Subject: Powered walking aid worn on the hips

Hello,

We sell equipment to hill walkers. Many of our older customers turn back because their thighs tire before the day is over. We would like you to design a powered exoskeleton worn on the hips, which helps both thighs forward and back in step with the wearer. We plan on 3,000 a year.

Each leg needs 6 N m of help continuously and 16 N m for short peaks, and the drive must follow the thigh at up to 400 degrees a second. At each thigh it should be able to lift 1.5 kg of the leg's weight. People will walk, climb stairs, side-step and sit down with it on, so it must allow everything from 20 degrees of hip extension to 100 degrees of flexion. If the power fails, the legs must swing freely.

At a mean draw of 11 W it should run for 5.5 hours. The batteries must come off by hand and charge from an ordinary USB-C phone charger.

The complete product should weigh no more than 2.0 kg. It may be no wider than 400 mm as worn, or the arms hit it at every step. It will see sweat and rain showers, but never go under water. The wearer sets it to the length of his own thigh without tools, and the pads that touch the body come off for washing.

We assemble sports equipment by hand at benches. For this number we can order dedicated moulds and simple dies, but not multi-stage press tools.

Kind regards

# The design

**Where the drives can go**

The obvious place for a hip drive is on the hip joint itself, because axis and joint then agree. The width limit rules it out. A belt stiff enough to take the reaction comes to about 360 mm over its wings, and even a flat drive of 30 mm on each side makes that 420 mm, against 400 allowed. So I put both drives in one module before the belly, end to end on a common cross axis. A crank leaves each end, and a strut runs from it down the front of the thigh to a strapped cuff.

The module must leave room for thighs that rise when the wearer sits. I keep it 80 mm high in the middle and let its ends climb at 30 degrees. That tapers the room for each drive, so a large flat motor with one gear stage does not fit. I take a bought outer-rotor motor with a 46 mm stator and put the gears beside it. The drive then steps down from 56 mm over the motor case to 45 mm over the gears and 30 mm at the nose.

Two planetary stages share one fixed ring: module 0.5, sun 18, planets 27, ring 72. Each gives 1 + 72/18 = 5, so 25 in all. At 90 per cent efficiency, 16 N m needs 16 / (25 x 0.9) = 0.71 N m from the motor, or 7.1 A at 0.1 N m/A; 6 N m needs 2.7 A. In the slow stage each planet pin carries 16 / 0.01125 / 3 = 474 N, so these planets are 7 mm wide on needle cages, while the fast ones are 4 mm wide on bronze bushes. Gears are hobbed and case-hardened 16MnCr5; ring and carriers are 42CrMo4. There is no brake, so the legs can drive the gears backward.

The output runs in two 6803 bearings 8 mm apart. Seated, with the cuff 259 mm from the axis, the peak push is 16 / 0.259 = 62 N, acting 42 mm outside the outer bearing. That bearing sees 62 x (42 + 8) / 8 = 387 N. With the thighs spread by 10 degrees the cuff stands 38 mm further out, and the load is 62 x 88 / 8 = 682 N, under a 6803's static rating of 930 N or more. At 30 degrees, 16 / 0.230 x 158 / 8 = 1,370 N needs a make rated for it, or a wider pair. The output ends in an 11 mm hexagon, 0.03 mm tight in the crank, and an M5 screw draws the crank on. A torque that reverses at every step finds no play there.

**A strut that must change length**

The price of the front position is that the axis misses the hip. For my reference wearer the joint lies 97 mm behind the axis and 50 mm below it. The distance from axis to cuff is then 439 mm at 20 degrees of extension and 259 mm at 100 degrees of flexion: 180 mm of travel in use.

A plain telescope could take that travel, but it carries the strut's bending. Right out, the cuff is at 467 mm and the peak push is 34 N, acting 211 mm below the guide at the tube's mouth. The two guides are then 46.5 mm apart and carry 154 and 188 N. With a friction of 0.2 they drag with 68 N, twice the push itself. So I split the job. The telescope, with 160 mm of stroke, only sets the length: under load it binds, and at rest a felt wiper holds the setting. An acetal runner in a T-slot in the rod's back takes the stride. It sits square under the cuff's push and drags with about 0.2 x 34 = 7 N. It has 226 mm of travel.

The rod is an extruded 6061-T6 section, 11 by 8 mm. Its moment of 34 N x 211 mm = 7.2 N m on a section modulus of about 68 mm³ gives 106 MPa, against a guaranteed yield of 240; at 6 N m it is 40, against about 95 in fatigue. The tube is extruded too, 17 by 14 by 1.2 mm, slotted at its lower end for the runner's fin.

A side-step would lever on the output bearings, so the strut hangs on a free hinge in the crank's fork. This 6 mm pin carries the drive's torque across its length, on two lined bushes 21 mm apart: at most 16 / 0.021 = 760 N on 6 x 7 mm is 18 MPa, and the bushes are good for 140 moving. The hinge also lets the struts fold across under the module for packing. The crank is drop-forged 6061, and one shape serves both sides, so one die makes all 6,000 a year.

**Taking the torque back to the body**

In walking the drives push opposite ways. Two tie bars, pinned across both gear housings, form a box with the chassis and carry that torque from one drive to the other. When both push the same way, as in rising from a chair, the torque must reach the wearer. A 5 mm plate chassis takes it to two 3 mm stays that wrap to the sides of the hips. The stays' lower far corners lie about 178 mm from the axis, where 16 N m a side is 90 N.

The chassis arms bend back 35 degrees at R 25, which stretches the outside by 5 / 55 = 9.1 per cent. 7075-T6 would crack there, so the chassis is 6061-T6, laser-cut with its length along the grain. The stays curve at R 100, only 1.5 per cent, and can be 7075-T6. Laser cutting and bending need no press tool for these large pieces.

Behind the stays the belt is a pliant 2 mm polypropylene band under foam, so it follows the waist. Covers, wings and battery cases are mouldings: PC-ABS for the shells, glass-filled nylon for the wings.

**Energy and wiring**

Six 18650 cells hold 6 x 3.6 V x 2.8 Ah = 60.5 Wh. One pack of six would stand on the spine, so I make two pods of three, 82 by 24 by 90 mm, one each side of it and wired in series for 21.6 V. A pod goes in foot first and swings upright under a latch. Each has its own charger and sealed USB-C socket, which the dock covers: packs in series must not meet on one charger.

Battery leads run in a channel in the belt's foam and through a grommet in the chassis to the main board. Each motor has its driver board on its back. No wire goes down a strut.

**Building and opening it**

The drives are built first, pinned to the tie bars on a flat fixture and bolted to the chassis through holes with clearance. Main board and key boards follow, then rear and front shell. Four screws close the shells, under a front panel held by magnets. Belt, cranks, struts and cuffs come next, and the pods last. To open the module again, cranks, output seals and belt wings come off first, then the soft shoulder caps, the keys, the panel and the four screws.

**Check against the brief**

- 6 N m continuous: missed on a long climb. The gears carry it, as 89 N a tooth puts some 730 MPa on the slow sun's flanks, of about 1,500 allowed, but the housing has only small vents, and on a long climb the winding thermistors will cut the torque back. The chassis needs a heat sink in the outside air, sized by a heat run.
- 16 N m peak: missed at the guaranteed yield, and to be tested. I estimate up to 245 MPa at the chassis' worst screw hole, against a usual yield of 276 and a guaranteed one of 240, and 8 mm of movement at the stays' ends. A 6 mm plate, bent at R 30, cuts the stress to at most 245 x 5/6 = 204 MPa. The controller also limits the two drives' joint current to 6.5 A, so both cannot peak at speed. The battery circuit must be raised to 2 x 4.7 = 9.4 A, or the buyer asked if one peak at a time will do. At 20 degrees of extension the hip gets only 16 / 0.439 x 0.363 = 13 N m, so the drive must give 19.4, its driver more than the present 8 A, and the plate be thicker still.
- 400 degrees a second: missed above some 65 degrees of flexion, else to be tested under load. Without load, 21.6 V / 0.1 / 25 = 8.6 rad/s, or 495. At full flexion the crank needs 400 x 368 / 259 = 568, so winding and gear ratio must be chosen anew.
- Lifting 1.5 kg: met for the short lift of each step. On the reference wearer the cuff is at most 271 mm ahead of the axis, so 14.7 N needs 4.0 N m. With the rod right out and level, at 467 mm, it needs 6.9 N m, which is over the continuous rating but under the peak.
- 20 degrees back to 100 forward: missed when seated. The joints reach both ends for the reference wearer, with 180 of 226 mm of runner travel and 14 of 20 degrees of cuff tilt. But at 100 degrees the swing axis is only 109 x sin 17 = 32 mm from the thigh's centre line, so the crank presses into a thigh of 65 mm radius when he sits. The module must sit higher, by at least 65 - 32 = 33 mm plus half the crank's thickness; the thigh is thicker here than at the cuff, so the full height must be measured on seated wearers. Wings and stays must then reach down to keep the belt on the hips, and strut length and runner travel be worked out anew. The swing has no hard stop; the controller sets its range. Each crank needs a fixed stop at both ends, or a controller fault can force the hip.
- Side-step: met in reach, by the free hinge: it turns 110 degrees outward and 86 inward, against some 45 at the hip. For thighs spread wide when seated, the output bearings need the higher rating named above.
- Free legs without power: no brake holds them; the gears' drag is to be tested.
- 5.5 hours: missed with aged or cold cells, else to be tested. New cells just reach it on paper, 60.5 / 11 = 5.5, with no reserve for age or cold. Cells of 3.5 Ah, of a type that gives 8 A (9.4 for two peaks), make it 75.6 / 11 = 6.9 hours.
- Batteries off by hand, USB-C: met, with a charger that gives 3 A at 5 V.
- 2.0 kg: missed. I estimate 2.3 kg, more than half of it in the module and belt. Question to the buyer: is that, with what the other changes add, still acceptable?
- 400 mm wide: met, about 362 over the wings, with the wearer standing. In a side-step the cuffs go further out with the thighs.
- Sweat and showers: to be tested. The openings are sealed, but the vents stay open, so the boards need varnish.
- Length without tools, washable pads: met; the pads peel off hook and loop.
- Tooling for 3,000 a year: met, with single moulds, extrusion dies, one forging die and plain blanking dies. The benches also need presses, a spot welder and an ultrasonic welder, which the buyer must confirm.

One weakness lies outside the brief: the waist straps let out by only 60 mm a side, so one belt fits a narrow range of waists. Longer straps or belt sizes must follow from the buyer's range of customers.

None of these changes is in the model that follows. Next:

1. Measure seated thighs, then redraw module height, wings, stays, struts, crank stops and chassis; release waits for them.
2. Choose winding, gear ratio and driver anew, then test the motors' heat and add the sink; release waits for this too.
3. Get the buyer's answers on weight, joint peaks and bench machines before moulds are ordered.
4. Order the 3.5 Ah cells and time runs on them, cold and aged; release waits for this as well.

design.py (build123d, millimetres) builds the pieces and their assembly, and ends with product, the parts list, where each made piece names the folder of its shop programs. Part 1 of 4:

FILE: design.py
"""Hip-worn walking exoskeleton: one drive module before the belly, two telescopic struts with thigh cuffs, two battery pods on the belt."""
import math
from functools import cache

from build123d import *


def cos(angle):
    return math.cos(math.radians(angle))


def sin(angle):
    return math.sin(math.radians(angle))


def tan(angle):
    return math.tan(math.radians(angle))


def polar(radius, angle):
    return radius * cos(angle), radius * sin(angle)


# ---- Skeleton. Heights count from the swing axis; "right" is the +x side.
AXIS_Z = 346.4
LEG_X = 105.5
HINGE_Z = -42
TUBE_END = -255
CUFF_Z = -307
SWING = (-118, 66)
SIDE_IN = 85.8                              # folded across for packing, the tube lies against the module's underside
SLIDE_OUT, SLIDE_SET = 160, 140
HIP_Z, STANDING_Z = -50, -409               # the wearer's hip joint, and the cuff's pivot when he stands
CUFF_TILT = 20

# ---- Module skin. A row: top (x, z), bottom (x, z), front y, fullness above and below. Depths
SKIN_ROWS = [(0, 38.5, 0, -41.5, -36, 2.5, 2.5), (18, 38.7, 22, -41.3, -35.8, 2.5, 2.5), (34, 40, 42, -39.3, -35, 2.5, 2.6),
             (47, 42.8, 58, -33, -33.5, 2.5, 2.9), (56, 45.8, 68.5, -22, -31, 2.4, 3.3), (64, 48.8, 76.5, -10, -26, 2.3, 3.2),
             (73, 52.6, 87, 1, -16.5, 2.1, 2.8), (85, 58, 100, 10.5, -4, 2, 2.6), (97, 63.7, 113, 20, 4.5, 2, 2.6), (109, 69.5, 126, 29.5, 10.5, 2.3, 2.6)]
PARTING_Y, BACK_Y, BACK_FULLNESS = 24, 39, 4
WALL, MID_WALL, DRAFT = 2, 1.1, 1.5
LAP, LAP_LIP, LAP_ENDS = 1.5, 1, (7.2, 8.6)      # the seam's overlap, and the skin rows at which it ends above and below
SHOULDER_RISE, SHOULDER_SWEEP = 30, 35      # the shoulders climb, and turn back round the belly
SWEEP_AT, SWEEP_R = 70, 60                  # along the climbing line
ROOT_AT, ROOT_DROP = 127, -16
PANEL_EDGE = [(0, 31.7), (28, 32.5), (48, 36.3), (61, 41.3), (69, 43.3), (76, 39.7), (79.3, 31), (77.3, 19.5), (71.5, 4.5), (67.5, -11), (63, -24), (54, -32.5), (35, -38), (0, -39.7)]
PANEL_FOCUS = Vector(0, 45, 2)              # the panel's rim points at it
PANEL_SINK, PANEL_T = 0.7, 1.3
PANEL_MAGNETS = [(sx * x, z) for sx in (1, -1) for x, z in ((60, 26), (59, -8))]
MAGNET_D, MAGNET_T, MAGNET_DEPTH, PEG_D = 5, 2, 5, 3
SHELL_SCREWS = [(sx * x, z) for sx in (1, -1) for x, z in ((45, 30), (39, -29.5))]
TRIM_EDGE = [(-40, -6.8), (-35, 3.4), (35, 3.4), (40, -6.8), (37.4, -6.8), (34, -4), (-34, -4), (-37.4, -6.8)]
LIGHTS, LIGHT_H = [(-13.6, 10.6), (0, 14), (13.6, 10.6)], 3.2
LIGHT_LAND_Y, LIGHT_BOARD_Y, LIGHT_SCREWS = -33.2, -30.6, [(0, 8), (0, -8)]
VENT_AT, VENT_D, VENT_PITCH, VENT_ROWS = (84.5, 21), 1.2, 2.4, (4, 5, 6, 5, 4, 3)
GRIP_RIBS, GRIP_W, GRIP_Z = [side * (3.7 + 2.5 * k) for k in range(7) for side in (1, -1)], 1.5, -42.4      # two rows of seven under the module
SEAL_D, SEAL_END, SEAL_LIP_Z, OPENING_END, SEAL_TURN = 26, 77, 70.4, 92, 55
KEY_SPOTS, KEY_L, KEY_W, KEY_R, KEY_DIP = [(94, 51.5), (106, 22)], 22, 14, 4.5, (0, 6.5)
KEY_SINK, KEY_SKIRT, KEY_TOP, KEY_PLAY = 7.5, 2.2, 9.1, 0.4      # skin, skirt and top over the key's board
KEY_SEAL, KEY_WALL, KEY_BEAD = 0.8, 1.5, 0.4      # the skirt is drawn as moulded; the shell's hole squeezes it all round
SWITCH_W, SWITCH_H, STEM_W, SWITCH_TRAVEL = 12, 7.3, 3.8, 0.3    # 12 mm tact switch with a square stem
CAP_LAP, CAP_WALL = 3, 1.2
CAP_GRIP = 0.25                             # the soft cap is stretched over the ends of both shells, and seals them
LOOP_AT, LOOP_W, LOOP_T, LOOP_RIVET = -16.5, 10, 1, 11
LOOP_NOTCH, LOOP_SEAL_AT, LOOP_SEAL_T, LOOP_SQUEEZE = (-1.5, 13.4, 3.2), 21, 2.8, 0.25      # the notch's middle, width and height

# ---- Chassis, in 5 mm plate behind the actuators; it takes their reaction out to the stays
CHASSIS_T, CHASSIS_R = 5, 25
ARM_STRIPS = [(-40, -23.5), (-7, 8)]        # what crosses each bend, beside the plug window
WINDOW_FROM, WINDOW_END, WINDOW_R = 55, -53, 5
TONGUE_HALF, TONGUE_END, CABLE_SLOT = 18.5, 20, 6
GROMMET_AT, GROMMET_L, GROMMET_W, LEAD_D = -7, 7, 9, 4.4
DAM_EDGE, DAM_T = [(0, -11), (12, -10.5), (17, -9.7), (19.5, -7.8), (20.4, -4), (20.4, 0)], 2.5      # the rear shell squeezes it by a tenth
FOOT_SCREWS = [(x, z) for x in (36, 47) for z in (17, -17)]
MAIN_POSTS = [(sx * x, z) for sx in (1, -1) for x, z in ((18, 20.5), (18, -20.5), (60, -5))]
SADDLE_SCREWS, SADDLE_T, KEY_SCREWS = [(-37, 9), (-41, -11)], 1.5, [(10.8, 0), (-10.8, 0)]
KEY_PILOT, KEY_SOCKET_X = (1.6, 4.6), -16.6
POST_H, BOARD_T, THIN_BOARD_T = 3, 1.6, 1
MAIN_EDGE = [(0, -24.5), (33, -24.5), (35, -22), (50, -22), (66, -8), (74, 10), (62, 31), (52, 24.5), (0, 24.5)]
KEY_BOARD_EDGE = [(-20, -4), (-9, -6.6), (7, -6.6), (13.6, -2.4), (13.6, 2.4), (7, 6.6), (-9, 6.6), (-20, 4)]
PACK_PLUG, KEY_PLUG, DRIVE_PLUG = (68.5, -18.2), (63.5, -10), (3.6, 14)      # mouths along and across the climbing line; x and z
LIGHT_BOARD_EDGE = [(0, -12), (6, -12), (12, -6), (22, -6), (22, 6), (12, 6), (6, 12), (0, 12)]

# ---- Belt. Its layers are drawn flat (along, up) from the wing's root, and wrap round two bends: start, skew, radius, angle.
BELT_TILT, PAD_YAW = 30, 14
RISE, ACROSS = Vector(cos(SHOULDER_RISE), 0, sin(SHOULDER_RISE)), Vector(-sin(SHOULDER_RISE), 0, cos(SHOULDER_RISE))
BACK = Vector(0, 1, 0)
ALONG = RISE * cos(SHOULDER_SWEEP) + BACK * sin(SHOULDER_SWEEP)
ROOT = Plane(RISE * ROOT_AT + ACROSS * ROOT_DROP + BACK * (PARTING_Y + (ROOT_AT - SWEEP_AT) * tan(SHOULDER_SWEEP)), ALONG, ALONG.cross(ACROSS))
BELT_UP, BELT_BACK = Vector(0, -sin(BELT_TILT), cos(BELT_TILT)), Vector(0, cos(BELT_TILT), sin(BELT_TILT))
PAD_OUT = BELT_BACK * cos(PAD_YAW) + Vector(sin(PAD_YAW), 0, 0)
BELT_BENDS = ((26, 0, 100, 90 - SHOULDER_SWEEP), (150, RISE.cross(PAD_OUT).get_angle(ACROSS), 58, RISE.get_angle(PAD_OUT)))
BELT_REACH = ((-30, 66), (-30, 150))        # how far each bend runs up and down
PAD_AT, PAD_TURN = (228, 78), 45            # middle of the rear pad, and its slope in the flat
# Depths count outward from the chassis' face: stay, wing and panel lie outside it; band, cushion and liner inside.
STAY_T, WING_T, WING_RIM, PLATE_T, BAND_T, LINER_T = 3, 1.8, 1.4, 3, 2, 4
WING_RIVETS, RIVET_SINK = [(40, -7), (40, 17), (110, 7), (110, 31)], 5.4      # through wing, stay and band
ROOT_SCREWS = [(11, 13), (6, -12)]
LIMITER_D, LIMITER_L = 6, 3.5               # sleeves through plate and wing, so that the screws clamp metal only
WING_PEGS, PANEL_TONGUE, WING_GATE = [(34, 4), (68, 8), (100, 15)], (14, 0.5), (0.2, -16.6)
PEG_CLEAR = 3.7                             # the middle peg's hole, and the length of the far peg's slot
WEBBING_T, WAIST_W, THIGH_W = 1.5, 38, 50
STRAP_RIVETS, WASHER_T = [(26, y) for y in (-12, 0, 12)], 0.8
BUCKLE_BAR, BUCKLE_H, BUCKLE_T, BAR_D = 27, 45, 11, 3
CUSHION_T, CUSHION_FROM = 5, 23
LEAD_DEPTH, LINER_DEPTH = -BAND_T - CUSHION_T / 2, -BAND_T - CUSHION_T
GROOVE_W = 10                              # the battery lead's way in the cushion
STRAP_POCKET = 11                          # from the pad's middle to its end
HIP_PAD, HIP_PAD_AT = (54, 64, 17), (-32, -3)
BELLY_PAD, PAD_T = (64, 83, 14), 8

# ---- Battery pod: x along the belt, y away from the wearer, z up from its bottom
POD_W, POD_D, POD_H, POD_WALL, POD_DRAFT = 82, 24, 90, 1.6, 0.55
POD_RISE, POD_OFF = 51, 13                  # its top over the pad's middle; its middle off the dock
LID_T, DOCK_W, DOCK_T, LATCH_T, BARB = 2, 25, 3, 2, 1.2
CATCH_Y, CATCH_W, LATCH_LIP, LATCH_LIFT = 6, 14, 2, 6
SHELF_W, SHELF_END, POD_TILT = 36, 5, 20    # the pod goes in foot first, and swings upright about the shelf's end
TOE_X, TOE_Y, TOE_W, TOE_H = 15.4, -2, 4, 2.2      # two toes on the shelf hook into the pod's lid
RIDGE_W, RIDGE_H, WELD_BEAD = 0.5, 0.4, 0.42      # energy director of the pod's weld, and the bead that it melts to
CHARGE_LIGHT, PIPE_D = (25, -4), 2
SENSOR_ANGLE, SENSOR_Z = 140, 40            # the thermistor on the middle cell
DOCK_RIVETS = [(x, z) for x in (8, -8) for z in (22, 72)]
CELL_D, CELL_L, CELL_PITCH, CELL_Z = 18.4, 65, 19.6, 14.5
BUTTON_H, CELL_RING = 1.2, (7, 18)          # the plus button over the cell's shoulder, and bore and outside of the ring round it
CELL_SHOULDER = CELL_L - BUTTON_H
PACK_BOARD, PACK_BOARD_Z = (77, 21), 4
HOLDER_FEET = [(x, y) for x in (CELL_PITCH, -CELL_PITCH) for y in (8.5, -8.5)]
STRIP_T, STRIP_W, STRIP_TAIL = 0.2, 6, (33.5, 3.5)
CONTACT_W, CONTACT_XS = 14.5, (-5, -2.5, 2.5, 5)      # two leaves a pole, and an empty way between the poles
LEAF_W, LEAF_T, LEAF_PRESS, PAD_Z = 2, 0.5, 0.6, 0.3      # each leaf presses with 1.8 N
RIB_X, RIB_W = 10.5, 1.6                    # two ribs under the latch hold the pod down on the leaves, without play
USB_NOTCH, GASKET_SQUEEZE, CONTACT_GASKET = (13, 5.1), 0.3, (21, 13.5, 3)

# ---- Actuator: z runs out along the swing axis from the module's middle
MODULE, SUN_TEETH, PLANET_TEETH, RING_TEETH, BACKLASH = 0.5, 18, 27, 72, 0.04
ORBIT = MODULE * (SUN_TEETH + PLANET_TEETH) / 2
STAGE_RATIO = 1 + RING_TEETH / SUN_TEETH
SUN_R, PLANET_R = MODULE * (SUN_TEETH + 2) / 2, MODULE * (PLANET_TEETH + 2) / 2
PLANET_ANGLES = (0, 120, 240)
PRESS, SUN_PRESS, SHRINK, SNUG = 0.015, 0.025, 0.045, 0.004      # on the radius: pins and bushes, the sun, ring gear and motor case, bearing seats
DRIVER_Z, CASE_Z, CASE_R, BELL_Z, STACK_Z, STACK_L = 8.4, 10, 28, 13, 17, 8
STATOR_R, ROTOR_R, STATOR_TEETH, POLES = 23, 26, 18, 20
LEAD_ANGLE, LEAD_R, LEAD_Z, LEAD_PITCH, LEAD_NOTCH = 152, 30.5, 26, 2.6, 14
NOTCH_Z, PILOT_R, MAGNET_Z = LEAD_Z - 0.3, 1.48, 48.9
PLATE_THREAD, FOOT_THREAD, TIE_THREAD = (2.5, 6.5, 8), (3, 8, 9), (3, 5.8, 6.5)      # size, thread depth, hole depth
PLATE_Z, HOUSING_Z, RING_Z, RING_L, RING_PIN_Z = 28, 31, 32, 16, 38.4
FAST_Z, FAST_W, CARRIER_Z, SLOW_Z, SLOW_W, OUTPUT_Z = 32.3, 4, 36.5, 40.5, 7, 47.7
THRUST_WASHER = (11, 35, 0.2)
CARRIER_TOP = SLOW_Z - 0.2 - THRUST_WASHER[2]
SHAFT_END, DISH_Z = 14.5, 15.2              # the bell is dished, so that no steel lies round the encoder's magnet
ROTOR_BEARINGS, OUTPUT_BEARINGS, NOSE_Z = (19, 26), (53, 61), 68
HUB_Z, SPACER_L = OUTPUT_BEARINGS[1] + 5, OUTPUT_BEARINGS[1] - OUTPUT_BEARINGS[0] - 5
HEX_AF, HEX_L, HEX_R, HEX_ROOT, HOLLOW_Z = 11, 11, 1, 0.5, 62.5      # the output's hexagon is 0.03 tight in the crank, which its screw draws on
HEX_END, HEX_BLANK = HUB_Z + HEX_L, 6.9
JOURNAL_R, FLAT_X = 2.99, 2.6               # bearings and bell slide onto the rotor shaft and are bonded; a flat drives the bell
TIE_W, TIE_T, TIE_HALF, TIE_R, TIE_ANGLES = 12, 3, 48, CASE_R + 0.5, (235, 305)
TIE_SCREWS, TIE_PINS, TIE_PIN_L = (39.2,), (33.6, 44.8), 8
DRIVER_HOLES, DRIVER_SCREWS = ([polar(24.5, start + a) for a in (60, 180, 300)] for start in (0, LEAD_ANGLE))
PLATE_SCREWS = [polar(23.5, a) for a in (30, 150, 210, 330)]
PLATE_POCKETS, POCKET_D, POCKET_DEPTH = [polar(16.5, a) for a in range(0, 360, 60)], 12, 2      # for lightness
CASE_PROFILE = [(22, CASE_Z), (CASE_R - 0.4, CASE_Z), (CASE_R, CASE_Z + 0.4), (CASE_R, HOUSING_Z - 0.2), (27.3, HOUSING_Z - 0.2), (27, HOUSING_Z - 0.5), (27, PLATE_Z), (26.5, PLATE_Z), (26.5, 12.5), (22, 12.5)]
PLATE_PROFILE = [(6.8, 18.5), (8.2, 18.5), (8.48, 18.8), (8.48, 25), (10, 25), (10, PLATE_Z), (26.7, PLATE_Z), (27 + SHRINK, PLATE_Z + 0.3), (27 + SHRINK, HOUSING_Z), (20.48, HOUSING_Z), (20.48, RING_Z - 0.3), (20.2, RING_Z),
                 (6.8, RING_Z), (6.5 - SNUG, RING_Z - 0.3), (6.5 - SNUG, 26), (5.7, 26), (5.7, 24), (6.5 - SNUG, 24), (6.5 - SNUG, 18.8)]
HOUSING_BORE = [(20.9, HOUSING_Z), (20.5, HOUSING_Z + 0.4), (20.5, RING_Z + RING_L), (19.2, RING_Z + RING_L), (19.2, 52.8), (13.3, 52.8), (13 - SNUG, 53.1),
                (13 - SNUG, 58), (12, 58), (12, OUTPUT_BEARINGS[1]), (13 - SNUG, OUTPUT_BEARINGS[1]), (13 - SNUG, NOSE_Z - 0.4), (13.4, NOSE_Z)]
HOUSING_NOSE = [(14.2, NOSE_Z), (14.8, NOSE_Z - 0.6), (14.8, 55), (21, 55), (33, 49)]
RING_PROFILE = [(17.6, 0), (20.5 + SHRINK, 0), (20.5 + SHRINK, RING_L - 0.6), (20.1, RING_L), (17.6, RING_L)]
SHAFT_PROFILE = [(0, SHAFT_END), (2.8, SHAFT_END), (JOURNAL_R, SHAFT_END + 0.2), (JOURNAL_R, 31), (3.8, 31), (3.8, FAST_Z - 0.2), (SUN_R, FAST_Z - 0.2), (SUN_R, FAST_Z + FAST_W), (PILOT_R, FAST_Z + FAST_W), (PILOT_R, 40.7), (1.2, 41), (0, 41)]
SUN_PROFILE = [(1.5, CARRIER_Z), (3.45, CARRIER_Z), (3.75 + SUN_PRESS, CARRIER_Z + 0.3), (3.75 + SUN_PRESS, CARRIER_TOP), (SUN_R, CARRIER_TOP), (SUN_R, SLOW_Z + SLOW_W), (1.5, SLOW_Z + SLOW_W)]
CARRIER_PROFILE = [(3.75, CARRIER_Z), (14.7, CARRIER_Z), (15, CARRIER_Z + 0.3), (15, CARRIER_TOP - 0.3), (14.7, CARRIER_TOP), (4.05, CARRIER_TOP), (3.75, CARRIER_TOP - 0.3)]
OUTPUT_PROFILE = [(6.5, OUTPUT_Z), (16.5, OUTPUT_Z), (16.5, MAGNET_Z), (15.48, MAGNET_Z), (15.48, 52.2), (15.2, 52.5), (9.7, 52.5), (9.7, 53), (8.5 + SNUG, 53), (8.5 + SNUG, HUB_Z - 0.6), (8.1, HUB_Z - 0.2),
                  (HEX_BLANK, HUB_Z - 0.2), (HEX_BLANK, HEX_END - 1.7), (5.2, HEX_END), (2.5, HEX_END), (2.5, HOLLOW_Z), (6.5, HOLLOW_Z)]
SPACER_PROFILE = [(8.55, 0), (9.75, 0), (9.75, SPACER_L), (8.55, SPACER_L)]
HOLDER_PROFILE = [(3.05, DISH_Z - 3), (4, DISH_Z - 3), (4, DISH_Z), (3.05, DISH_Z)]
PLANET_BORE = 7.01                          # G6: on an h5 pin the 1.5 mm needles run with 0.005 to 0.019 of play

# ---- Leg
HUB_D, CRANK_W, CREASE_Z, FACET_SLOPE = 21, 16, -25, 8
ELBOW_R, THROAT_R, CRANK_EDGE, FORGE_DRAFT = 26, 10, 1.5, 3
LAND_D, LAND_END = 19, 73                   # the seal runs here
FORK_T, FORK_GAP, FORK_FLOOR = 28.2, 16.1, 12
CRANK_SEAT, CRANK_HOLE, CRANK_WELL = 84, 5.5, 9      # for an M5 cap screw
SOCKET_PILOT, SOCKET_MOUTH, SOCKET_L, PILOT_L = 11.2, 13.6, HEX_L + 0.5, HEX_L + 2
TUBE_W, TUBE_D, TUBE_WALL, TUBE_R = 17, 14, 1.2, 2.5
PLUG_L, PIN_D, PIN_DISH = 12, 6, (2.25, 0.4)
PIN_HOLE = PIN_D - 2 * PRESS                # the pin is fast in tube and lug, and turns in the fork's cheeks
BUSH_D, BUSH_L, BUSH_FLANGE, BUSH_PLAY = 8, 6, (12, 1), 0.03
# The tube's top clears the fork's floor at every angle. Outward, the strut folds far past any hip's reach, until its side meets the fork.
TUBE_TOP = HINGE_Z + 7.5
SIDE_OUT = round(math.degrees(math.atan2(FORK_FLOOR, CRANK_W / 2) + math.acos(TUBE_W / 2 / math.hypot(FORK_FLOOR, CRANK_W / 2))))
PIN_END = [(0, FORK_T / 2 - PIN_DISH[1]), (PIN_DISH[0], FORK_T / 2 - PIN_DISH[1]), (PIN_DISH[0], FORK_T / 2), (PIN_D / 2 - 0.25, FORK_T / 2), (PIN_D / 2, FORK_T / 2 - 0.5)]
PIN_PROFILE = [(r, -z) for r, z in PIN_END] + PIN_END[::-1]
COLLAR_W, COLLAR_D, COLLAR_H, COLLAR_LIP, SET_SCREW_D, SET_SCREW_L, SET_SCREW_Z = 22, 19, 12, 1.5, 2.5, 4, 4
GUIDE_L, GUIDE_FLANGE, SLIDER_L, SLIDE_PLAY = 24, 1, 23, 0.15
SLIDER_CROWN = SLIDER_L - 1.5               # the slider bears near its top and the guide at its mouth, as far apart as they can
WIPER_T, WIPER_GRIP = 2, 0.6
COLLAR_FLOOR = -GUIDE_FLANGE - WIPER_T
ROD_W, ROD_T, ROD_R, ROD_TAIL, ROD_CAP_H = 11, 8, 1.5, 22.5, 5
SLIDER_Z = TUBE_END + GUIDE_L + SLIDE_OUT
ROD_TOP = SLIDER_Z + SLIDER_L - 1 - CUFF_Z      # over the cuff's pivot
TRACK_W, TRACK_T, TRACK_Y, TRACK_R = 7.2, 3.2, 0.8, 0.4      # the T-slot in the rod's back
RUNNER_L, FIN_T, STOP_PIN_D, STOP_PIN_L = 20, 3.6, 2, 10
FIN_SLOT, FIN_WAY, FIN_WAY_L = FIN_T + 2 * SLIDE_PLAY, 5, 60      # the fin's slot in rod and mount, and its way up through collar, guide and tube
GLIDE = SLIDER_Z - CUFF_Z - RUNNER_L / 2    # the runner goes from the stop pin up to the slider
SLIDER_HOLE, SLIDER_PIN_D, SLIDER_PIN_L = 3.1, 3, 14.2
ROD_HOLES = [(-(RUNNER_L + STOP_PIN_D) / 2, STOP_PIN_D), (SLIDER_Z + SLIDER_L / 2 - CUFF_Z, SLIDER_PIN_D - 0.1)]
COLLAR_R, COLLAR_EDGE, COLLAR_POCKET, COLLAR_MOUTH = 3.5, 2, (TUBE_W + 0.2, TUBE_D + 0.2, TUBE_R), (ROD_W + 1.2, ROD_T + 1.2, 2.1)

# ---- Cuff: its origin is the pivot in the runner, behind the rod. Depths
PIVOT_Y, CUFF_OFF, CUFF_R, CUFF_T, CUFF_PAD_T = 17, 5.6, 88, 2.5, 7
CUFF_CENTRE = CUFF_OFF + CUFF_R
MOUNT_W, MOUNT_T, DOME_D, DOME_Y, TILT_STOP = 33, 1.6, 22, -3.5, 3.6
MOUNT_SCREWS = [(x, z) for x in (5.2, -5.2) for z in (4.8, -4.8)]
PIVOT_D, PIVOT_L, PIVOT_PRESS, PIVOT_EYE = 3, 20, 0.08, 2.96      # the runner's eye is tight on the pin, so that the cuff doesn't flop
TAB_FROM, RING_ANGLE, RING_SPAN = 14.5, 44.5, 9
TAB_RIVET_ANGLE, TAB_RIVET_Z, STRAP_Z = 23, 13, 2
THIGH_R, TAIL_ANGLE, PATCH_H, PATCH_R = 65, 60, 41, 5
THIGH_Y = CUFF_OFF + CUFF_T + CUFF_PAD_T + THIGH_R
HOOK_T, HOOK_ANGLE = 1, 32                  # hook tape at each end of the thigh strap


# ---- Shared shapes

def mirrored(half):
    """A closed outline from its right half, which starts and ends on the centre line."""
    return half + [(-x, y) for x, y in half[-2:0:-1]]


def outline(points, radius=0, plane=Plane.XY):
    with BuildSketch(plane) as sketch:
        with BuildLine():
            Polyline(*points, close=True)
        make_face()
        if radius:
            fillet(sketch.vertices(), radius)
    return sketch.sketch


def rounded_outline(corners):
    """A face through corners (x, y, radius)."""
    with BuildSketch() as sketch:
        with BuildLine():
            FilletPolyline(*[c[:2] for c in corners], radius=[c[2] for c in corners], close=True)
        make_face()
    return sketch.sketch.face()


def half_section(profile):
    return outline(profile, plane=Plane.XZ)


def facing(y):
    """A plane square to the depth that looks forward; its coordinates are x and z."""
    return Plane.XZ.offset(-y)


def cone(start, way, length, d0, d1):
    plane = Plane(start, z_dir=way)
    return Solid.make_cylinder(d0 / 2, length, plane) if d0 == d1 else Solid.make_cone(d0 / 2, d1 / 2, length, plane)


def drafted(w, h, r, z0, z1, draft, plane=Plane.XY, at=(0, 0)):
    """A block with round corners, w by h at z0, that narrows toward z1."""
    less = abs(z1 - z0) * tan(draft)
    with BuildPart() as block:
        for z, k in ((z0, 0), (z1, less)):
            with BuildSketch(plane.offset(z)), Locations(at):
                if 2 * r < min(w, h):
                    RectangleRounded(w - 2 * k, h - 2 * k, max(r - k, 0.1))
                else:
                    SlotOverall(max(w, h) - 2 * k, min(w, h) - 2 * k, rotation=90 * (h > w))
        loft(ruled=True)
    return block.part


def other_hand(shape):
    with BuildPart() as piece:
        add(shape)
        mirror(about=Plane.YZ, mode=Mode.REPLACE)
    return piece.part


def flipped(v):
    return Vector(-v.X, v.Y, v.Z)


def on_left(place):
    """Where the mirror image in x of a piece stands, if the piece stands at place."""
    plane = Plane(place)
    return Plane(flipped(plane.origin), -flipped(plane.x_dir), flipped(plane.z_dir)).location


def strap_path(stops):
    """The straights of a strap's centre line round stops (x, y, radius); a positive radius turns left. Each is (from, to, heading)."""
    straights = []
    for (x0, y0, r0), (x1, y1, r1) in zip(stops, stops[1:]):
        heading = math.degrees(math.atan2(y1 - y0, x1 - x0) - math.asin((r1 - r0) / math.hypot(x1 - x0, y1 - y0)))
        side = Vector(polar(1, heading - 90))
        straights.append((Vector(x0, y0) + side * r0, Vector(x1, y1) + side * r1, heading))
    return straights


def centre_line(stops):
    straights = strap_path(stops)
    bends = [Edge.make_tangent_arc(end, polar(1, heading), following[0]) for (_, end, heading), following in zip(straights, straights[1:])]
    return Wire([edge for (a, b, _), bend in zip(straights, bends + [None]) for edge in (Edge.make_line(a, b), bend) if edge])


def strap_section(stops, thickness):
    straights, ends = strap_path(stops), []
    with BuildSketch() as sketch:
        with BuildLine():
            for off in (thickness / 2, -thickness / 2):
                sides = [[p + Vector(polar(off, heading + 90)) for p in (a, b)] for a, b, heading in straights]
                for k, (a, b) in enumerate(sides):
                    Line(a, b)
                    if k + 1 < len(sides):
                        TangentArc(b, sides[k + 1][0], tangent=polar(1, straights[k][2]))
                ends.append((sides[0][0], sides[-1][1]))
            for a, b in zip(*ends):
                Line(a, b)
        make_face()
    return sketch.sketch


# ---- Layers that wrap round the wearer

@cache
def bend_frame(bend):
    return Pos(bend[0], 0, 0) * Rot(0, 0, bend[1])


@cache
def bent_by(bend, angle):
    """Carries what lies beyond a bend to its place, once the bend has turned through angle."""
    radius = bend[2]
    return bend_frame(bend) * Pos(0, 0, -radius) * Rot(0, angle, 0) * Pos(-radius * math.radians(angle), 0, radius) * bend_frame(bend).inverse()


def wrap(x, y, depth=0, bends=BELT_BENDS):
    """Place and bearing of a point of the flat."""
    place = Location()
    for bend in bends:
        run = (x - bend[0]) * cos(bend[1]) + y * sin(bend[1])
        place *= bent_by(bend, min(max(math.degrees(run / bend[2]), 0), bend[3]))
    return place * Pos(x, y, depth)


def belt_layer(d0, d1):
    """All of the belt between two depths, oversize."""
    def cut(place, span):
        return Face(Wire.make_polygon([(place * Pos(0, y, z)).position for y, z in ((span[0], d0), (span[1], d0), (span[1], d1), (span[0], d1))]))
    parts, place, last = [], Location(), cut(Pos(-30, 0, 0), BELT_REACH[0])
    for bend, span in zip(BELT_BENDS, BELT_REACH):
        start = place * bend_frame(bend)
        ends = [v.center() for face in (last, cut(start, BELT_REACH[0])) for v in face.vertices() if abs(Plane(start).to_local_coords(v.center()).Z - d0) < 1e-4]
        ends = [sorted(pair, key=lambda p: way * p.dot(Plane(start).y_dir)) for pair, way in ((ends[:2], 1), (ends[2:], -1))]
        parts.append(Solid.extrude(Face(Wire.make_polygon(ends[0] + ends[1])), Plane(start).z_dir * (d1 - d0)))
        axis = Axis((start * Pos(0, 0, -bend[2])).position, Plane(start).y_dir)
        parts.append(Solid.revolve(cut(start, span), bend[3], axis))
        last, place = cut(start, span).rotate(axis, bend[3]), place * bent_by(bend, bend[3])
    parts.append(Solid.extrude(last, Plane(place * bend_frame(BELT_BENDS[-1])).x_dir * 120))
    return parts[0].fuse(*parts[1:]).clean().solid()


def trimmed(layer, face, d0, d1, lean=0, place=wrap):
    """What lies of a layer inside a flat outline. The outline holds at d1; the rim leans in toward d0."""
    wire = face.outer_wire()
    count = round(wire.length / 3)
    spots = [(wire.position_at(k / count), wire.tangent_at(k / count)) for k in range(count)]
    inward = Vector(0, 0, 1 if face.is_inside(spots[0][0] + Vector(0, 0, 0.2).cross(spots[0][1])) else -1)
    past = math.copysign(0.5, d1 - d0)
    rims = [Edge.make_spline([place(*tuple(p + inward.cross(t) * (abs(d1 - d0) * tan(lean) * (d1 - d) / (d1 - d0)))[:2], d).position for p, t in spots], periodic=True, parameters=[3 * k for k in range(count + 1)])
            for d in (d0 - past, d1 + past)]
    return min(layer.split(Face.make_surface_from_curves(*rims), Keep.ALL), key=lambda s: sum(e.length for e in s.edges())).solid()


def rim_edges(shape, inner):
    """The edges round a trimmed layer, on its hollow side or on its outer one."""
    rim = shape.faces().filter_by(GeomType.BSPLINE)
    loops = Wire.combine([e for f in shape.faces() if f not in rim for e in f.edges() if any(e in r.edges() for r in rim)])
    bend = max(shape.faces().filter_by(GeomType.CYLINDER), key=lambda f: f.area).axis_of_rotation
    return sorted(loops, key=lambda loop: min((e @ 0.5 - bend.position).cross(bend.direction).length for e in loop.edges()))[0 if inner else -1].edges()


def on_pad(x, y):
    """A point of the rear pad, in the belt's flat."""
    return PAD_AT[0] + x * cos(PAD_TURN) - y * sin(PAD_TURN), PAD_AT[1] + x * sin(PAD_TURN) + y * cos(PAD_TURN)


def round_cuff(x, z, depth=0):
    """Place of a point of the cuff's flat; its z axis points away from the thigh."""
    return Pos(0, CUFF_CENTRE, z) * Rot(0, 0, math.degrees(x / CUFF_R)) * Pos(0, -CUFF_R - depth, 0) * Rot(90, 0, 0)


def cuff_layer(d0, d1):
    with BuildPart() as layer:
        with BuildSketch(Plane(round_cuff(-CUFF_R * math.pi / 3, 0) * Rot(0, -90, 0))), Locations(((d0 + d1) / 2, 0)):
            Rectangle(d1 - d0, 120)
        revolve(axis=Axis((0, CUFF_CENTRE, 0), (0, 0, 1)), revolution_arc=120)
    return layer.part.solid()


# ---- The module's skin

def swept_back(x, z):
    """How far the module has turned back round the belly at that place."""
    run = abs(x) * RISE.X + z * RISE.Z - SWEEP_AT
    into = run + SWEEP_R * tan(SHOULDER_SWEEP / 2)
    if into > SWEEP_R * sin(SHOULDER_SWEEP):
        return run * tan(SHOULDER_SWEEP)
    return SWEEP_R - math.sqrt(SWEEP_R ** 2 - max(into, 0) ** 2)


@cache
def skin_row(station):
    """A row between the given ones, on smooth curves through them."""
    first, (before, last) = SKIN_ROWS[1], SKIN_ROWS[-2:]
    rows = [(-first[0], first[1], -first[2], *first[3:]), *SKIN_ROWS, *([b + k * (b - a) for a, b in zip(before, last)] for k in (1, 2))]
    k, t = int(station), station % 1
    return [b + t * (c - a + t * (2 * a - 5 * b + 4 * c - d + t * (3 * (b - c) + d - a))) / 2 for a, b, c, d in zip(*rows[k:k + 4])]


def skin_point(station, turn, front):
    """turn runs from 0 at the top seam to 180 at the bottom one; negative stations lie on the left."""
    x0, z0, x1, z1, crest, above, below = skin_row(abs(station))
    full = (above if turn < 90 else below) if front else BACK_FULLNESS
    reach = (abs(cos(turn)) ** full + abs(sin(turn)) ** full) ** (-1 / full)
    depth = reach * sin(turn) * (PARTING_Y - crest if front else BACK_Y - PARTING_Y)
    share = 0.5 - reach * cos(turn) * (0.5 - depth * tan(DRAFT) / math.hypot(x1 - x0, z1 - z0))
    x, z = x0 + (x1 - x0) * share, z0 + (z1 - z0) * share
    return Vector(math.copysign(x, station), PARTING_Y + swept_back(x, z) + (-depth if front else depth), z)


def skin_offset(station, turn, front, off):
    point = skin_point(station, turn, front)
    if not off:
        return point
    along = skin_point(station + 0.1, turn, front) - skin_point(station - 0.1, turn, front)
    down = skin_point(station, turn + 1, front) - skin_point(station, turn - 1, front)
    return point + down.cross(along).normalized() * (off if front else -off)


def station_plane(station):
    top, bottom = skin_point(station, 0, True), skin_point(station, 180, True)
    return Plane((top + bottom) / 2, BACK, BACK.cross(top - bottom))


@cache
def skin(front, off=0):
    """The front or rear half of the module as a solid. With off it is that much larger, and runs past the seam and the ends."""
    last, past = len(SKIN_ROWS) - 1 + (0.2 if off else 0), (4 if front else 9) * bool(off)
    sections = []
    for k in range(-23, 24):
        station = last * k / 23
        points = [skin_offset(station, -past + (180 + 2 * past) * j / 20, front, off) for j in range(21)]
        if abs(k) == 23:
            plane, way = station_plane(station), ALONG if k > 0 else flipped(ALONG)
            points = [p - way * ((p - plane.origin).dot(plane.z_dir) / way.dot(plane.z_dir)) for p in points]
        sections.append(Wire([Edge.make_spline(points, parameters=list(range(21))), Edge.make_line(points[-1], points[0])]))
    return Solid.make_loft(sections)


@cache
def front_face():
    return max(skin(True).faces(), key=lambda f: f.area)


@cache
def on_skin(x, z):
    """Point and outward normal of the module's front."""
    point, normal = min(front_face().find_intersection_points(Axis((x, -100, z), BACK)), key=lambda hit: hit[0].Y)
    return point, -normal if normal.Y > 0 else normal


@cache
def panel_zone(play=0, reach=90):
    """All that lies within the front panel's rim."""
    rays = [on_skin(abs(x), z)[0] - PANEL_FOCUS for x, z in PANEL_EDGE]
    rays += [flipped(ray) for ray in rays[-2:0:-1]]
    rims = [Edge.make_spline([PANEL_FOCUS - BACK * play + ray * (deep / -ray.Y) for ray in rays], periodic=True, parameters=list(range(len(rays) + 1))) for deep in (25, reach)]
    return Solid.make_loft([Wire([rim]) for rim in rims], ruled=True)


def trim_outline(y, play=0):
    with BuildSketch(facing(y)) as sketch:
        add(rounded_outline([(*p, r) for p, r in zip(TRIM_EDGE, (0.6, 10, 10, 0.6, 1, 8, 8, 1))]))
        if play:
            offset(amount=play)
    return sketch.sketch


@cache
def key_planes():
    """Each right key's place: origin on its board, under the switch; z out of the skin."""
    planes = []
    for spot, dip in zip(KEY_SPOTS, KEY_DIP):
        point, normal = on_skin(*spot)
        normal = (normal - ACROSS * tan(dip)).normalized()
        planes.append(Plane(point - normal * KEY_SINK, ACROSS.cross(normal), normal))
    return planes


def key_relief(plane):
    """Opens a key's hole along the mould's pull, from the middle of the wall"""
    with BuildSketch(plane) as hole:
        RectangleRounded(KEY_L + 2 * KEY_PLAY + 0.4, KEY_W + 2 * KEY_PLAY + 0.4, KEY_R + KEY_PLAY + 0.2)
    rim = hole.sketch.wire()
    hits = [max(front_face().find_intersection_points(Axis(rim @ (k / 32), plane.z_dir)), key=lambda hit: hit[0].dot(plane.z_dir)) for k in range(32)]
    points = [point - plane.z_dir * (MID_WALL / abs(normal.dot(plane.z_dir))) for point, normal in hits]
    front, back = min(p.Y for p in points) - 5, max(p.Y for p in points) + 4
    return Solid.extrude(Face(Wire([Edge.make_spline([Vector(p.X, front, p.Z) for p in points], periodic=True)])), BACK * (back - front))


def key_holes():
    mouth = KEY_PLAY + 0.1
    holes = [hole for plane in key_planes() for hole in (drafted(KEY_L + 2 * mouth, KEY_W + 2 * mouth, KEY_R + mouth, KEY_TOP + 2, 1, 1, plane), key_relief(plane))]
    return holes + [hole.mirror(Plane.YZ) for hole in holes]


def crank_holes():
    return [cone((side * NOSE_Z, 0, 0), (side, 0, 0), OPENING_END - NOSE_Z, SEAL_D, SEAL_D + 0.55) for side in (1, -1)]


def vents():
    spots = [Vector(VENT_AT[0], 0, VENT_AT[1]) + RISE * (k - (count - 1) / 2) * VENT_PITCH + ACROSS * (row - (len(VENT_ROWS) - 1) / 2) * VENT_PITCH * sin(60)
             for row, count in enumerate(VENT_ROWS) for k in range(count)]
    middle, normal = on_skin(*VENT_AT)
    return [cone((side * p.X, (middle - p).dot(normal) / normal.Y - 4, p.Z), BACK, 14, VENT_D + 0.1, VENT_D - 0.16) for p in spots for side in (1, -1)]


# ---- Drive module: covers

def shell_wells():
    return [cone((x, PARTING_Y - WALL, z), -BACK, 62, 6, 7.2) for x, z in SHELL_SCREWS]


def magnet_seats():
    """Where the panel's magnets meet the shell's; z points into the module."""
    return [backward(x, round(on_skin(abs(x), z)[0].Y + MAGNET_DEPTH, 1), z) for x, z in PANEL_MAGNETS]


def at_magnets(*steps):
    """A stepped round through (diameter over the magnet's, depth) at each seat."""
    profile = [(0, steps[0][1]), *(((MAGNET_D + more) / 2, z) for more, z in steps), (0, steps[-1][1])]
    return [seat * turned(profile) for seat in magnet_seats()]


def gate_land():
    """A flat under the seam, on which the gate is cut flush"""
    return drafted(10, 1.4, 0.3, 0, -2, 0, facing(PARTING_Y), (0, SKIN_ROWS[0][3] + 0.5))


def grip_ribs():
    return [drafted(GRIP_W, 2.6, 0.4, 0.3, 12, 1, facing(PARTING_Y), (x, GRIP_Z + 1.3)) for x in GRIP_RIBS]


def seam_strips(near, far, reach, short=0):
    """Strips that reach forward from the top and the bottom seam, between two depths under the skin."""
    def section(station, turn):
        corners = [(skin_offset(station, turn, True, -depth), y) for depth, y in ((near, 0.3), (far, 0.3), (far - 0.03, -reach), (near + 0.05, -reach))]
        return Wire.make_polygon([(p.X, PARTING_Y + swept_back(p.X, p.Z) + y, p.Z) for p, y in corners])
    return [Solid.make_loft([section((last - short) * k / 20, turn) for k in range(-20, 21)]) for turn, last in zip((0, 180), LAP_ENDS)]


def loop_notches(more=0):
    """The harness loops leave through the seam."""
    middle, wide, high = LOOP_NOTCH
    with BuildPart() as notch:
        with BuildSketch(ROOT.offset(high + more)), Locations((LOOP_AT + middle, 23)):
            Rectangle(wide + 2 * more, 12)
        extrude(amount=8, dir=BACK)
        mirror(about=Plane.YZ)
    return notch.part


def front_shell_body():
    """The front shell without the openings for the cranks."""
    with BuildPart() as hollow:      # it leaves screw towers, their ribs, bosses and the light window's land standing
        add(skin(True, -WALL))
        add([drafted(1.6, 14, 0.3, 0, 62, -0.55, facing(PARTING_Y - 1), (x, z + math.copysign(9, z))) for x, z in SHELL_SCREWS], mode=Mode.SUBTRACT)
        add([cone((x, PARTING_Y, z), -BACK, 62, 8.6, 9.8) for x, z in SHELL_SCREWS], mode=Mode.SUBTRACT)
        add([cone((x, LIGHT_BOARD_Y, z), -BACK, 15, 4.4, 5.2) for x, z in LIGHT_SCREWS], mode=Mode.SUBTRACT)
        add(drafted(44, 9, 2, 0, 10, -2, facing(LIGHT_LAND_Y)), mode=Mode.SUBTRACT)
        add(at_magnets((5.5, -12), (5.1, 1.4), (2.6, 1.4), (2.5, MAGNET_T + 1.2)), mode=Mode.SUBTRACT)
    with BuildPart() as shell:
        add([skin(True), *grip_ribs()])
        add(panel_zone().cut(skin(True, -PANEL_SINK)), mode=Mode.SUBTRACT)
        add(hollow.part, mode=Mode.SUBTRACT)
        add([*seam_strips(LAP_LIP, WALL + 0.8, LAP + 0.2), loop_notches()], mode=Mode.SUBTRACT)      # a rebate for the rear shell's tongue
        add(shell_wells(), mode=Mode.SUBTRACT)
        add([cone((x, PARTING_Y + 1, z), -BACK, 4, 3.4, 3.4) for x, z in SHELL_SCREWS], mode=Mode.SUBTRACT)
        add([cone((x, LIGHT_BOARD_Y + 6, z), -BACK, 16, 1.52, 1.16) for x, z in LIGHT_SCREWS], mode=Mode.SUBTRACT)
        add(at_magnets((3.2, -12), (2.8, 0.2), (0.16, 0.2), (0.1, MAGNET_T)), mode=Mode.SUBTRACT)
        add(drafted(39, LIGHT_H + 0.8, 1, -1, 5, 0, facing(LIGHT_LAND_Y)), mode=Mode.SUBTRACT)
        add(key_holes() + vents(), mode=Mode.SUBTRACT)
    return shell.part


def make_front_shell():
    with BuildPart() as shell:
        add(front_shell_body())
        add(crank_holes(), mode=Mode.SUBTRACT)
    return shell.part


def make_rear_shell():
    seat = PARTING_Y + CHASSIS_T
    with BuildPart() as bosses:
        add([cone((x, seat, z), BACK, 12, 7.4, 7.8) for x, z in SHELL_SCREWS])
        add(skin(False, -1), mode=Mode.INTERSECT)
    with BuildPart() as shell:
        add(skin(False))
        add(skin(False, -WALL), mode=Mode.SUBTRACT)
        add([bosses.part, gate_land()])
        add([cone((x, seat, z), BACK, 6, 4.06, 3.92) for x, z in SHELL_SCREWS], mode=Mode.SUBTRACT)
        add(seam_strips(LAP_LIP + 0.1, WALL - 0.06, LAP, 0.05))      # the tongue lines the halves up and sheds rain
    return shell.part


def make_front_panel():
    with BuildPart() as bosses:      # they locate the panel and carry its magnets
        add(at_magnets((2.6, -11), (2.4, 0)))
        add(at_magnets((-0.6, -11), (-0.4, -MAGNET_T), (0.1, -MAGNET_T), (0.16, 0)), mode=Mode.SUBTRACT)
        add(skin(True), mode=Mode.INTERSECT)
    with BuildPart() as panel:
        add(skin(True, PANEL_T - PANEL_SINK + 0.05))
        add(panel_zone(0.2), mode=Mode.INTERSECT)
        add(skin(True, 0.05 - PANEL_SINK), mode=Mode.SUBTRACT)
        add(bosses.part)
        extrude(trim_outline(-25, 0.15), amount=15, dir=-BACK, mode=Mode.SUBTRACT)
    return panel.part


def make_light_trim():
    with BuildPart() as groove:
        with BuildSketch(facing(-25)):
            add(strap_section([(-37.4, -4.4, 0), (-28, -7.6, -8), (28, -7.6, -8), (37.4, -4.4, 0)], 1.4))
        extrude(amount=15, dir=-BACK)
        add(skin(True, PANEL_T - PANEL_SINK + 0.05), mode=Mode.SUBTRACT)
    with BuildPart() as trim:
        extrude(trim_outline(-25), amount=15, dir=-BACK)
        add(skin(True, 1.2), mode=Mode.INTERSECT)
        add(skin(True, 0.05 - PANEL_SINK), mode=Mode.SUBTRACT)
        add(groove.part, mode=Mode.SUBTRACT)
        with BuildSketch(facing(-25)):
            for x, length in LIGHTS:
                with Locations((x, 0)):
                    SlotOverall(length + 0.2, LIGHT_H + 0.2)
        extrude(amount=15, mode=Mode.SUBTRACT)
    return trim.part


def make_light_window():
    """z points forward from the land inside the shell."""
    with BuildPart() as window:
        add(drafted(42, 8.4, 1.5, LIGHT_LAND_Y - LIGHT_BOARD_Y, 0, 2))
        add(drafted(39.6, 6, 0.5, LIGHT_LAND_Y - LIGHT_BOARD_Y, -1.2, 2), mode=Mode.SUBTRACT)
        add([drafted(length, LIGHT_H, LIGHT_H, 0, 3.8, 1, at=(x, 0)) for x, length in LIGHTS])
    return window.part

def make_key():
    """A silicone cap that shuts its hole against rain; the bead at its foot keeps it in."""
    def body(more, z0, z1):
        return drafted(KEY_L + 2 * more, KEY_W + 2 * more, KEY_R + more, z0, z1, 0.6)
    with BuildPart() as key:
        add(body(KEY_SEAL, KEY_SKIRT, KEY_TOP))
        fillet(key.edges().group_by(Axis.Z)[-1], 1.5)
        add(body(KEY_SEAL + KEY_BEAD, KEY_SKIRT, KEY_SKIRT + 0.6))
        add(body(KEY_SEAL - KEY_WALL, KEY_SKIRT, SWITCH_H), mode=Mode.SUBTRACT)
        add(drafted(STEM_W + 2.4, STEM_W + 2.4, 1, SWITCH_H, 4.6, 1))      # a socket that is stretched over the switch's stem
        add(drafted(STEM_W - 0.3, STEM_W - 0.3, 0.1, KEY_SKIRT, SWITCH_H, 0), mode=Mode.SUBTRACT)
        with Locations([(3.6 * k + 1.8 * (row % 2), 3 * row, KEY_TOP) for row in (-1, 0, 1) for k in range(-2, 3 - row % 2)]):
            Cone(0.4, 1.4, 0.6, mode=Mode.SUBTRACT)
    return key.part


def key_screws():
    """Where the right key boards' screws enter their saddle, in its coordinates; z points at the key."""
    return [ROOT.location.inverse() * plane.location * Pos(x, y, -THIN_BOARD_T) for plane in key_planes() for x, y in KEY_SCREWS]


@cache
def key_saddle_blank():
    feet, posts = [tuple((seat * Pos(0, 0, -2)).position)[:2] for seat in key_screws()], []
    for foot, seat in zip(feet, key_screws()):
        with BuildPart() as post:
            add(drafted(4.8, 7, 2.2, SADDLE_T, 16, 1, at=foot))
            split(bisect_by=Plane(seat), keep=Keep.BOTTOM)
        posts.append(post.part)
    with BuildPart() as saddle:
        with BuildSketch():
            for start, end in (feet[:2], feet[2:], SADDLE_SCREWS):
                SlotCenterPoint((Vector(start) + Vector(end)) / 2, end, 7.6 if start in feet else 6)
        extrude(amount=SADDLE_T, taper=1)
        add(posts + [cone((x, y, SADDLE_T), (0, 0, 1), 4.6, 5.2, 5) for x, y in SADDLE_SCREWS])
        add([cone((x, y, 0), (0, 0, 1), 7, 1.96, 2.1) for x, y in SADDLE_SCREWS], mode=Mode.SUBTRACT)
    return saddle.part


def make_key_saddle_right():      # it holds each key's board square to the key
    size, depth = KEY_PILOT
    with BuildPart() as saddle:
        add(key_saddle_blank())
        add([seat * cone((0, 0, 1), (0, 0, -1), depth + 1, size, size) for seat in key_screws()], mode=Mode.SUBTRACT)
    return saddle.part


def make_key_saddle_left():
    return other_hand(make_key_saddle_right())


def cap_section(run, off):
    """The shoulder's end, off larger, moved along the belt by run."""
    last = len(SKIN_ROWS) - 1
    plane = station_plane(last)
    points = [skin_offset(last - CAP_LAP / 16, turn, True, off) for turn in range(0, 180, 12)] + [skin_offset(last - CAP_LAP / 16, turn, False, off) for turn in range(180, 0, -12)]
    points = [p + ALONG * (run - (p - plane.origin).dot(plane.z_dir) / ALONG.dot(plane.z_dir)) for p in points]
    return Face(Wire([Edge.make_spline([ROOT.to_local_coords(p) for p in points], periodic=True, parameters=list(range(len(points) + 1)))]))


def cap_slots():
    """Three slots in the cap's front."""
    spots = [ROOT.to_local_coords(skin_offset(len(SKIN_ROWS) - 1 - CAP_LAP / 16, turn, True, 0.7)) for turn in (80, 94, 108)]
    return [drafted(3.6, 5, 0.5, -3, 1.6, 2, Plane(p, (0, 1, 0), (1, 0, 0))) for p in spots]


@cache
def make_shoulder_cap_right():
    top = STAY_T + WING_T + PLATE_T
    with BuildPart() as neck:      # it runs up to the root plate and hides the joint
        loft([cap_section(1.6, CAP_WALL - 0.2), cap_section(8, CAP_WALL - 0.4)], ruled=True)
        extrude(outline([(-9, 0), (9, 0), (9, top - 0.6), (-9, top)], plane=Plane.XZ), amount=30, both=True, mode=Mode.INTERSECT)
        extrude(outline([(-12, -26), (-2.9, -26), (3.9, 26), (-12, 26)]), amount=top, both=True, mode=Mode.INTERSECT)
    with BuildPart() as cap:
        loft([cap_section(-CAP_LAP, CAP_WALL + 0.1), cap_section(1.6, CAP_WALL)], ruled=True)
        add(neck.part)
        loft([cap_section(-CAP_LAP - 1, 0.08 - CAP_GRIP), cap_section(0, -CAP_GRIP)], ruled=True, mode=Mode.SUBTRACT)
        with BuildSketch(Plane.YZ), Locations((0, 0.15)):      # the tongue with its nuts passes here, and the battery lead's contact block
            RectangleRounded(2 * TONGUE_HALF + 0.6, CHASSIS_T + 2.5, 0.3, align=(Align.CENTER, Align.MAX))
            RectangleRounded(CONTACT_W + 1.5, 8.5, 0.3, align=(Align.CENTER, Align.MAX))
        extrude(amount=15, both=True, mode=Mode.SUBTRACT)
        add(cap_slots(), mode=Mode.SUBTRACT)
    return cap.part


def make_shoulder_cap_left():
    return other_hand(make_shoulder_cap_right())


def on_rise(run, across):
    """x and z of a point given along and across the shoulder's climbing line."""
    point = RISE * run + ACROSS * across
    return point.X, point.Z


def run_of(corner):
    return abs(corner.X) * RISE.X + corner.Y * RISE.Z


BEND_FROM = SWEEP_AT - (CHASSIS_R + CHASSIS_T) * tan(SHOULDER_SWEEP / 2)
ARM_FROM = (SWEEP_AT - ROOT_AT) / cos(SHOULDER_SWEEP) + SWEEP_AT - BEND_FROM


def chassis_middle():
    (low, sill), (lintel, high) = ARM_STRIPS
    with BuildSketch() as sketch:
        add(outline(mirrored([(0, -29), (14, -29), (26, -22), (33, -22), (34, -35), (42, -35), on_rise(58, low), on_rise(BEND_FROM, low), on_rise(BEND_FROM, sill), on_rise(WINDOW_FROM, sill),
                              on_rise(WINDOW_FROM, lintel), on_rise(BEND_FROM, lintel), on_rise(BEND_FROM, high), on_rise(52, high + 2), (33, 22), (26, 22), (14, 29), (0, 29)])))
        fillet(sketch.vertices().filter_by(lambda v: abs(run_of(v) - WINDOW_FROM) > 0.01 and run_of(v) < BEND_FROM - 1), 3)
        fillet([sketch.vertices().sort_by_distance((side * x, z))[0] for side in (1, -1) for x, z in (on_rise(WINDOW_FROM, sill), on_rise(WINDOW_FROM, lintel))], WINDOW_R)
        RectangleRounded(64, 31, 2, mode=Mode.SUBTRACT)
        RectangleRounded(20, 50, 2, mode=Mode.SUBTRACT)
        RectangleRounded(102, 22, 9, mode=Mode.SUBTRACT)
        for spots, d in (([(side * x, z) for x, z in FOOT_SCREWS for side in (1, -1)], 3.6), (MAIN_POSTS, 4.2)):
            with Locations(spots):
                Circle(d / 2, mode=Mode.SUBTRACT)
    return sketch.sketch


def chassis_arm():
    low, sill, lintel, high = (v - ROOT_DROP for strip in ARM_STRIPS for v in strip)
    with BuildSketch() as sketch:
        add(outline([(ARM_FROM, low), (-46, -TONGUE_HALF), (TONGUE_END, -TONGUE_HALF), (TONGUE_END, -CABLE_SLOT / 2), (-32, -CABLE_SLOT / 2), (-32, CABLE_SLOT / 2), (TONGUE_END, CABLE_SLOT / 2),
                     (TONGUE_END, TONGUE_HALF), (-42, TONGUE_HALF), (ARM_FROM, high), (ARM_FROM, lintel), (WINDOW_END, lintel), (WINDOW_END, sill), (ARM_FROM, sill)]))
        fillet(sketch.vertices().filter_by(lambda v: v.X > -40), 3)
        fillet(sketch.vertices().filter_by(lambda v: WINDOW_END + 1 < v.X < -40), 20)
        fillet(sketch.vertices().filter_by(lambda v: abs(v.X - WINDOW_END) < 0.01), WINDOW_R + 1.5)
        with Locations((GROMMET_AT, 0)):
            RectangleRounded(GROMMET_L + 1, GROMMET_W, 1.2, mode=Mode.SUBTRACT)
        with Locations(ROOT_SCREWS):
            Circle(2.7, mode=Mode.SUBTRACT)
    return sketch.sketch


def chassis_drillings():
    """Mouth, direction and size of the small holes; they lie where the plate works hardest, and are drilled after bending."""
    in_arm = [(ROOT.from_local_coords(spot), -ROOT.z_dir, d) for spots, d in ((SADDLE_SCREWS, 2.9), ([(LOOP_AT, LOOP_RIVET)], 3.2)) for spot in spots]
    return [(Vector(x, PARTING_Y, z), BACK, 3.4) for x, z in SHELL_SCREWS] + in_arm + [(flipped(mouth), flipped(way), d) for mouth, way, d in in_arm]


def make_chassis():
    start = Plane(RISE * BEND_FROM + BACK * PARTING_Y, BACK, RISE)
    with BuildPart() as chassis:
        extrude(ROOT * chassis_arm(), amount=CHASSIS_T, dir=-ROOT.z_dir)
        with BuildSketch(start):
            for low, high in ARM_STRIPS:
                with Locations((0, low)):
                    Rectangle(CHASSIS_T, high - low, align=Align.MIN)
        revolve(axis=Axis(start.origin + BACK * (CHASSIS_T + CHASSIS_R), ACROSS), revolution_arc=SHOULDER_SWEEP)
        mirror(about=Plane.YZ)
        extrude(facing(PARTING_Y) * chassis_middle(), amount=CHASSIS_T, dir=BACK)
        add([cone(mouth, way, CHASSIS_T, d, d) for mouth, way, d in chassis_drillings()], mode=Mode.SUBTRACT)
    return chassis.part


def make_lead_grommet():
    """It grips the battery lead, which runs along z, and snaps into the tongue's slot from behind; its dam shuts the shoulder against water that runs down the belt."""
    half, back = GROMMET_W / 2, -CHASSIS_T
    with BuildPart() as grommet:
        extrude(outline(mirrored([(0, back - 2), (half + 1.3, back - 2), (half + 1.3, back), (half, back), (half, 0), (half + 0.7, 0), (half + 0.7, 0.6), (half - 0.6, 2), (0, 2)])), amount=GROMMET_L / 2, both=True)
        extrude(outline(mirrored(DAM_EDGE + [(TONGUE_HALF, 0), (TONGUE_HALF, back), (0, back)])), amount=DAM_T / 2, both=True)
        with Locations((0, -CHASSIS_T / 2)):
            Cylinder(LEAD_D / 2, GROMMET_L, mode=Mode.SUBTRACT)
    return grommet.part


LOOP_STOPS = [(LOOP_RIVET - 5, -0.5, 0), (23, -4.5, -4), (31, 0, 3.2), (23, 4.55, -4), (LOOP_RIVET - 5, 0.55, 0)]


def make_harness_loop():
    with BuildPart() as loop:
        extrude(strap_section(LOOP_STOPS, LOOP_T), amount=LOOP_W / 2, both=True)
        add(cone((LOOP_RIVET, -2, 0), BACK, 4, 3.2, 3.2), mode=Mode.SUBTRACT)
    return loop.part


def make_loop_seal():
    """It straddles the harness loop and fills the shell's notch, which squeezes it onto the webbing."""
    middle, wide, high = LOOP_NOTCH
    left, right = ([(middle + side * (wide / 2 + LOOP_SQUEEZE) + (high - z) * tan(SHOULDER_SWEEP), z) for z in (0, high + LOOP_SQUEEZE)] for side in (-1, 1))
    with BuildPart() as seal:
        with BuildSketch(Plane.YZ):
            add(outline(right + left[::-1], 0.2))
            Rectangle(LOOP_W, 4 * LOOP_T, mode=Mode.SUBTRACT)
        extrude(amount=LOOP_SEAL_T / 2, both=True)
    return seal.part


def flat_pad(w, h, r):
    with BuildPart() as pad:
        add(drafted(w, h, r, 0, PAD_T, 3))
        fillet(pad.edges().group_by(Axis.Z)[-1], 5)
    return pad.part


def make_belly_pad():
    return flat_pad(*BELLY_PAD)


def make_hip_pad():
    return flat_pad(*HIP_PAD)


# ---- Belt

def wing_outline():
    return rounded_outline([(-1.5, -19.8, 2), (14, -17.5, 30), (62, -15, 300), (124, -3, 7), (124, 43.5, 7), (58, 28, 250), (4, 21.3, 2)])


def wing_panel_outline(play=0):
    corners = [(11.6, -15.6, 2), (62, -13, 300), (122, -1.4, 5), (122, 40.4, 5), (58, 25.6, 250), (19, 20.8, 2)]
    with BuildSketch() as sketch:
        add(rounded_outline(corners))
        if play:
            offset(amount=-play)
    return sketch.sketch.face()


def root_plate_outline(play=0):
    return rounded_outline([(-2 - play, -21.5 - play, 1.5), (9.6 + play, -18.3 - play, 1.5), (17.8 + play, 22.6 + play, 1.5), (3.6 - play, 21.5 + play, 1.5)])


def wing_pegs(d, d0, d1):
    return [cone(wrap(*spot, STAY_T + WING_T).position + (0, 0, d0), (0, 0, 1), d1 - d0, d, d) for spot in WING_PEGS]


def wing_peg_holes():
    """A close hole locates the panel at the root, a slot that points at this hole clocks it, and the middle peg stands clear."""
    near, middle, far = (wrap(*spot, STAY_T + WING_T).position for spot in WING_PEGS)
    with BuildPart() as holes:
        for foot, size in ((near, PEG_D), (middle, PEG_CLEAR)):
            with BuildSketch(Plane(foot)):
                Circle(size / 2)
        with BuildSketch(Plane(far)):
            SlotOverall(PEG_CLEAR, PEG_D, rotation=math.degrees(math.atan2(far.Y - near.Y, far.X - near.X)))
        extrude(amount=8, both=True)
    return holes.part
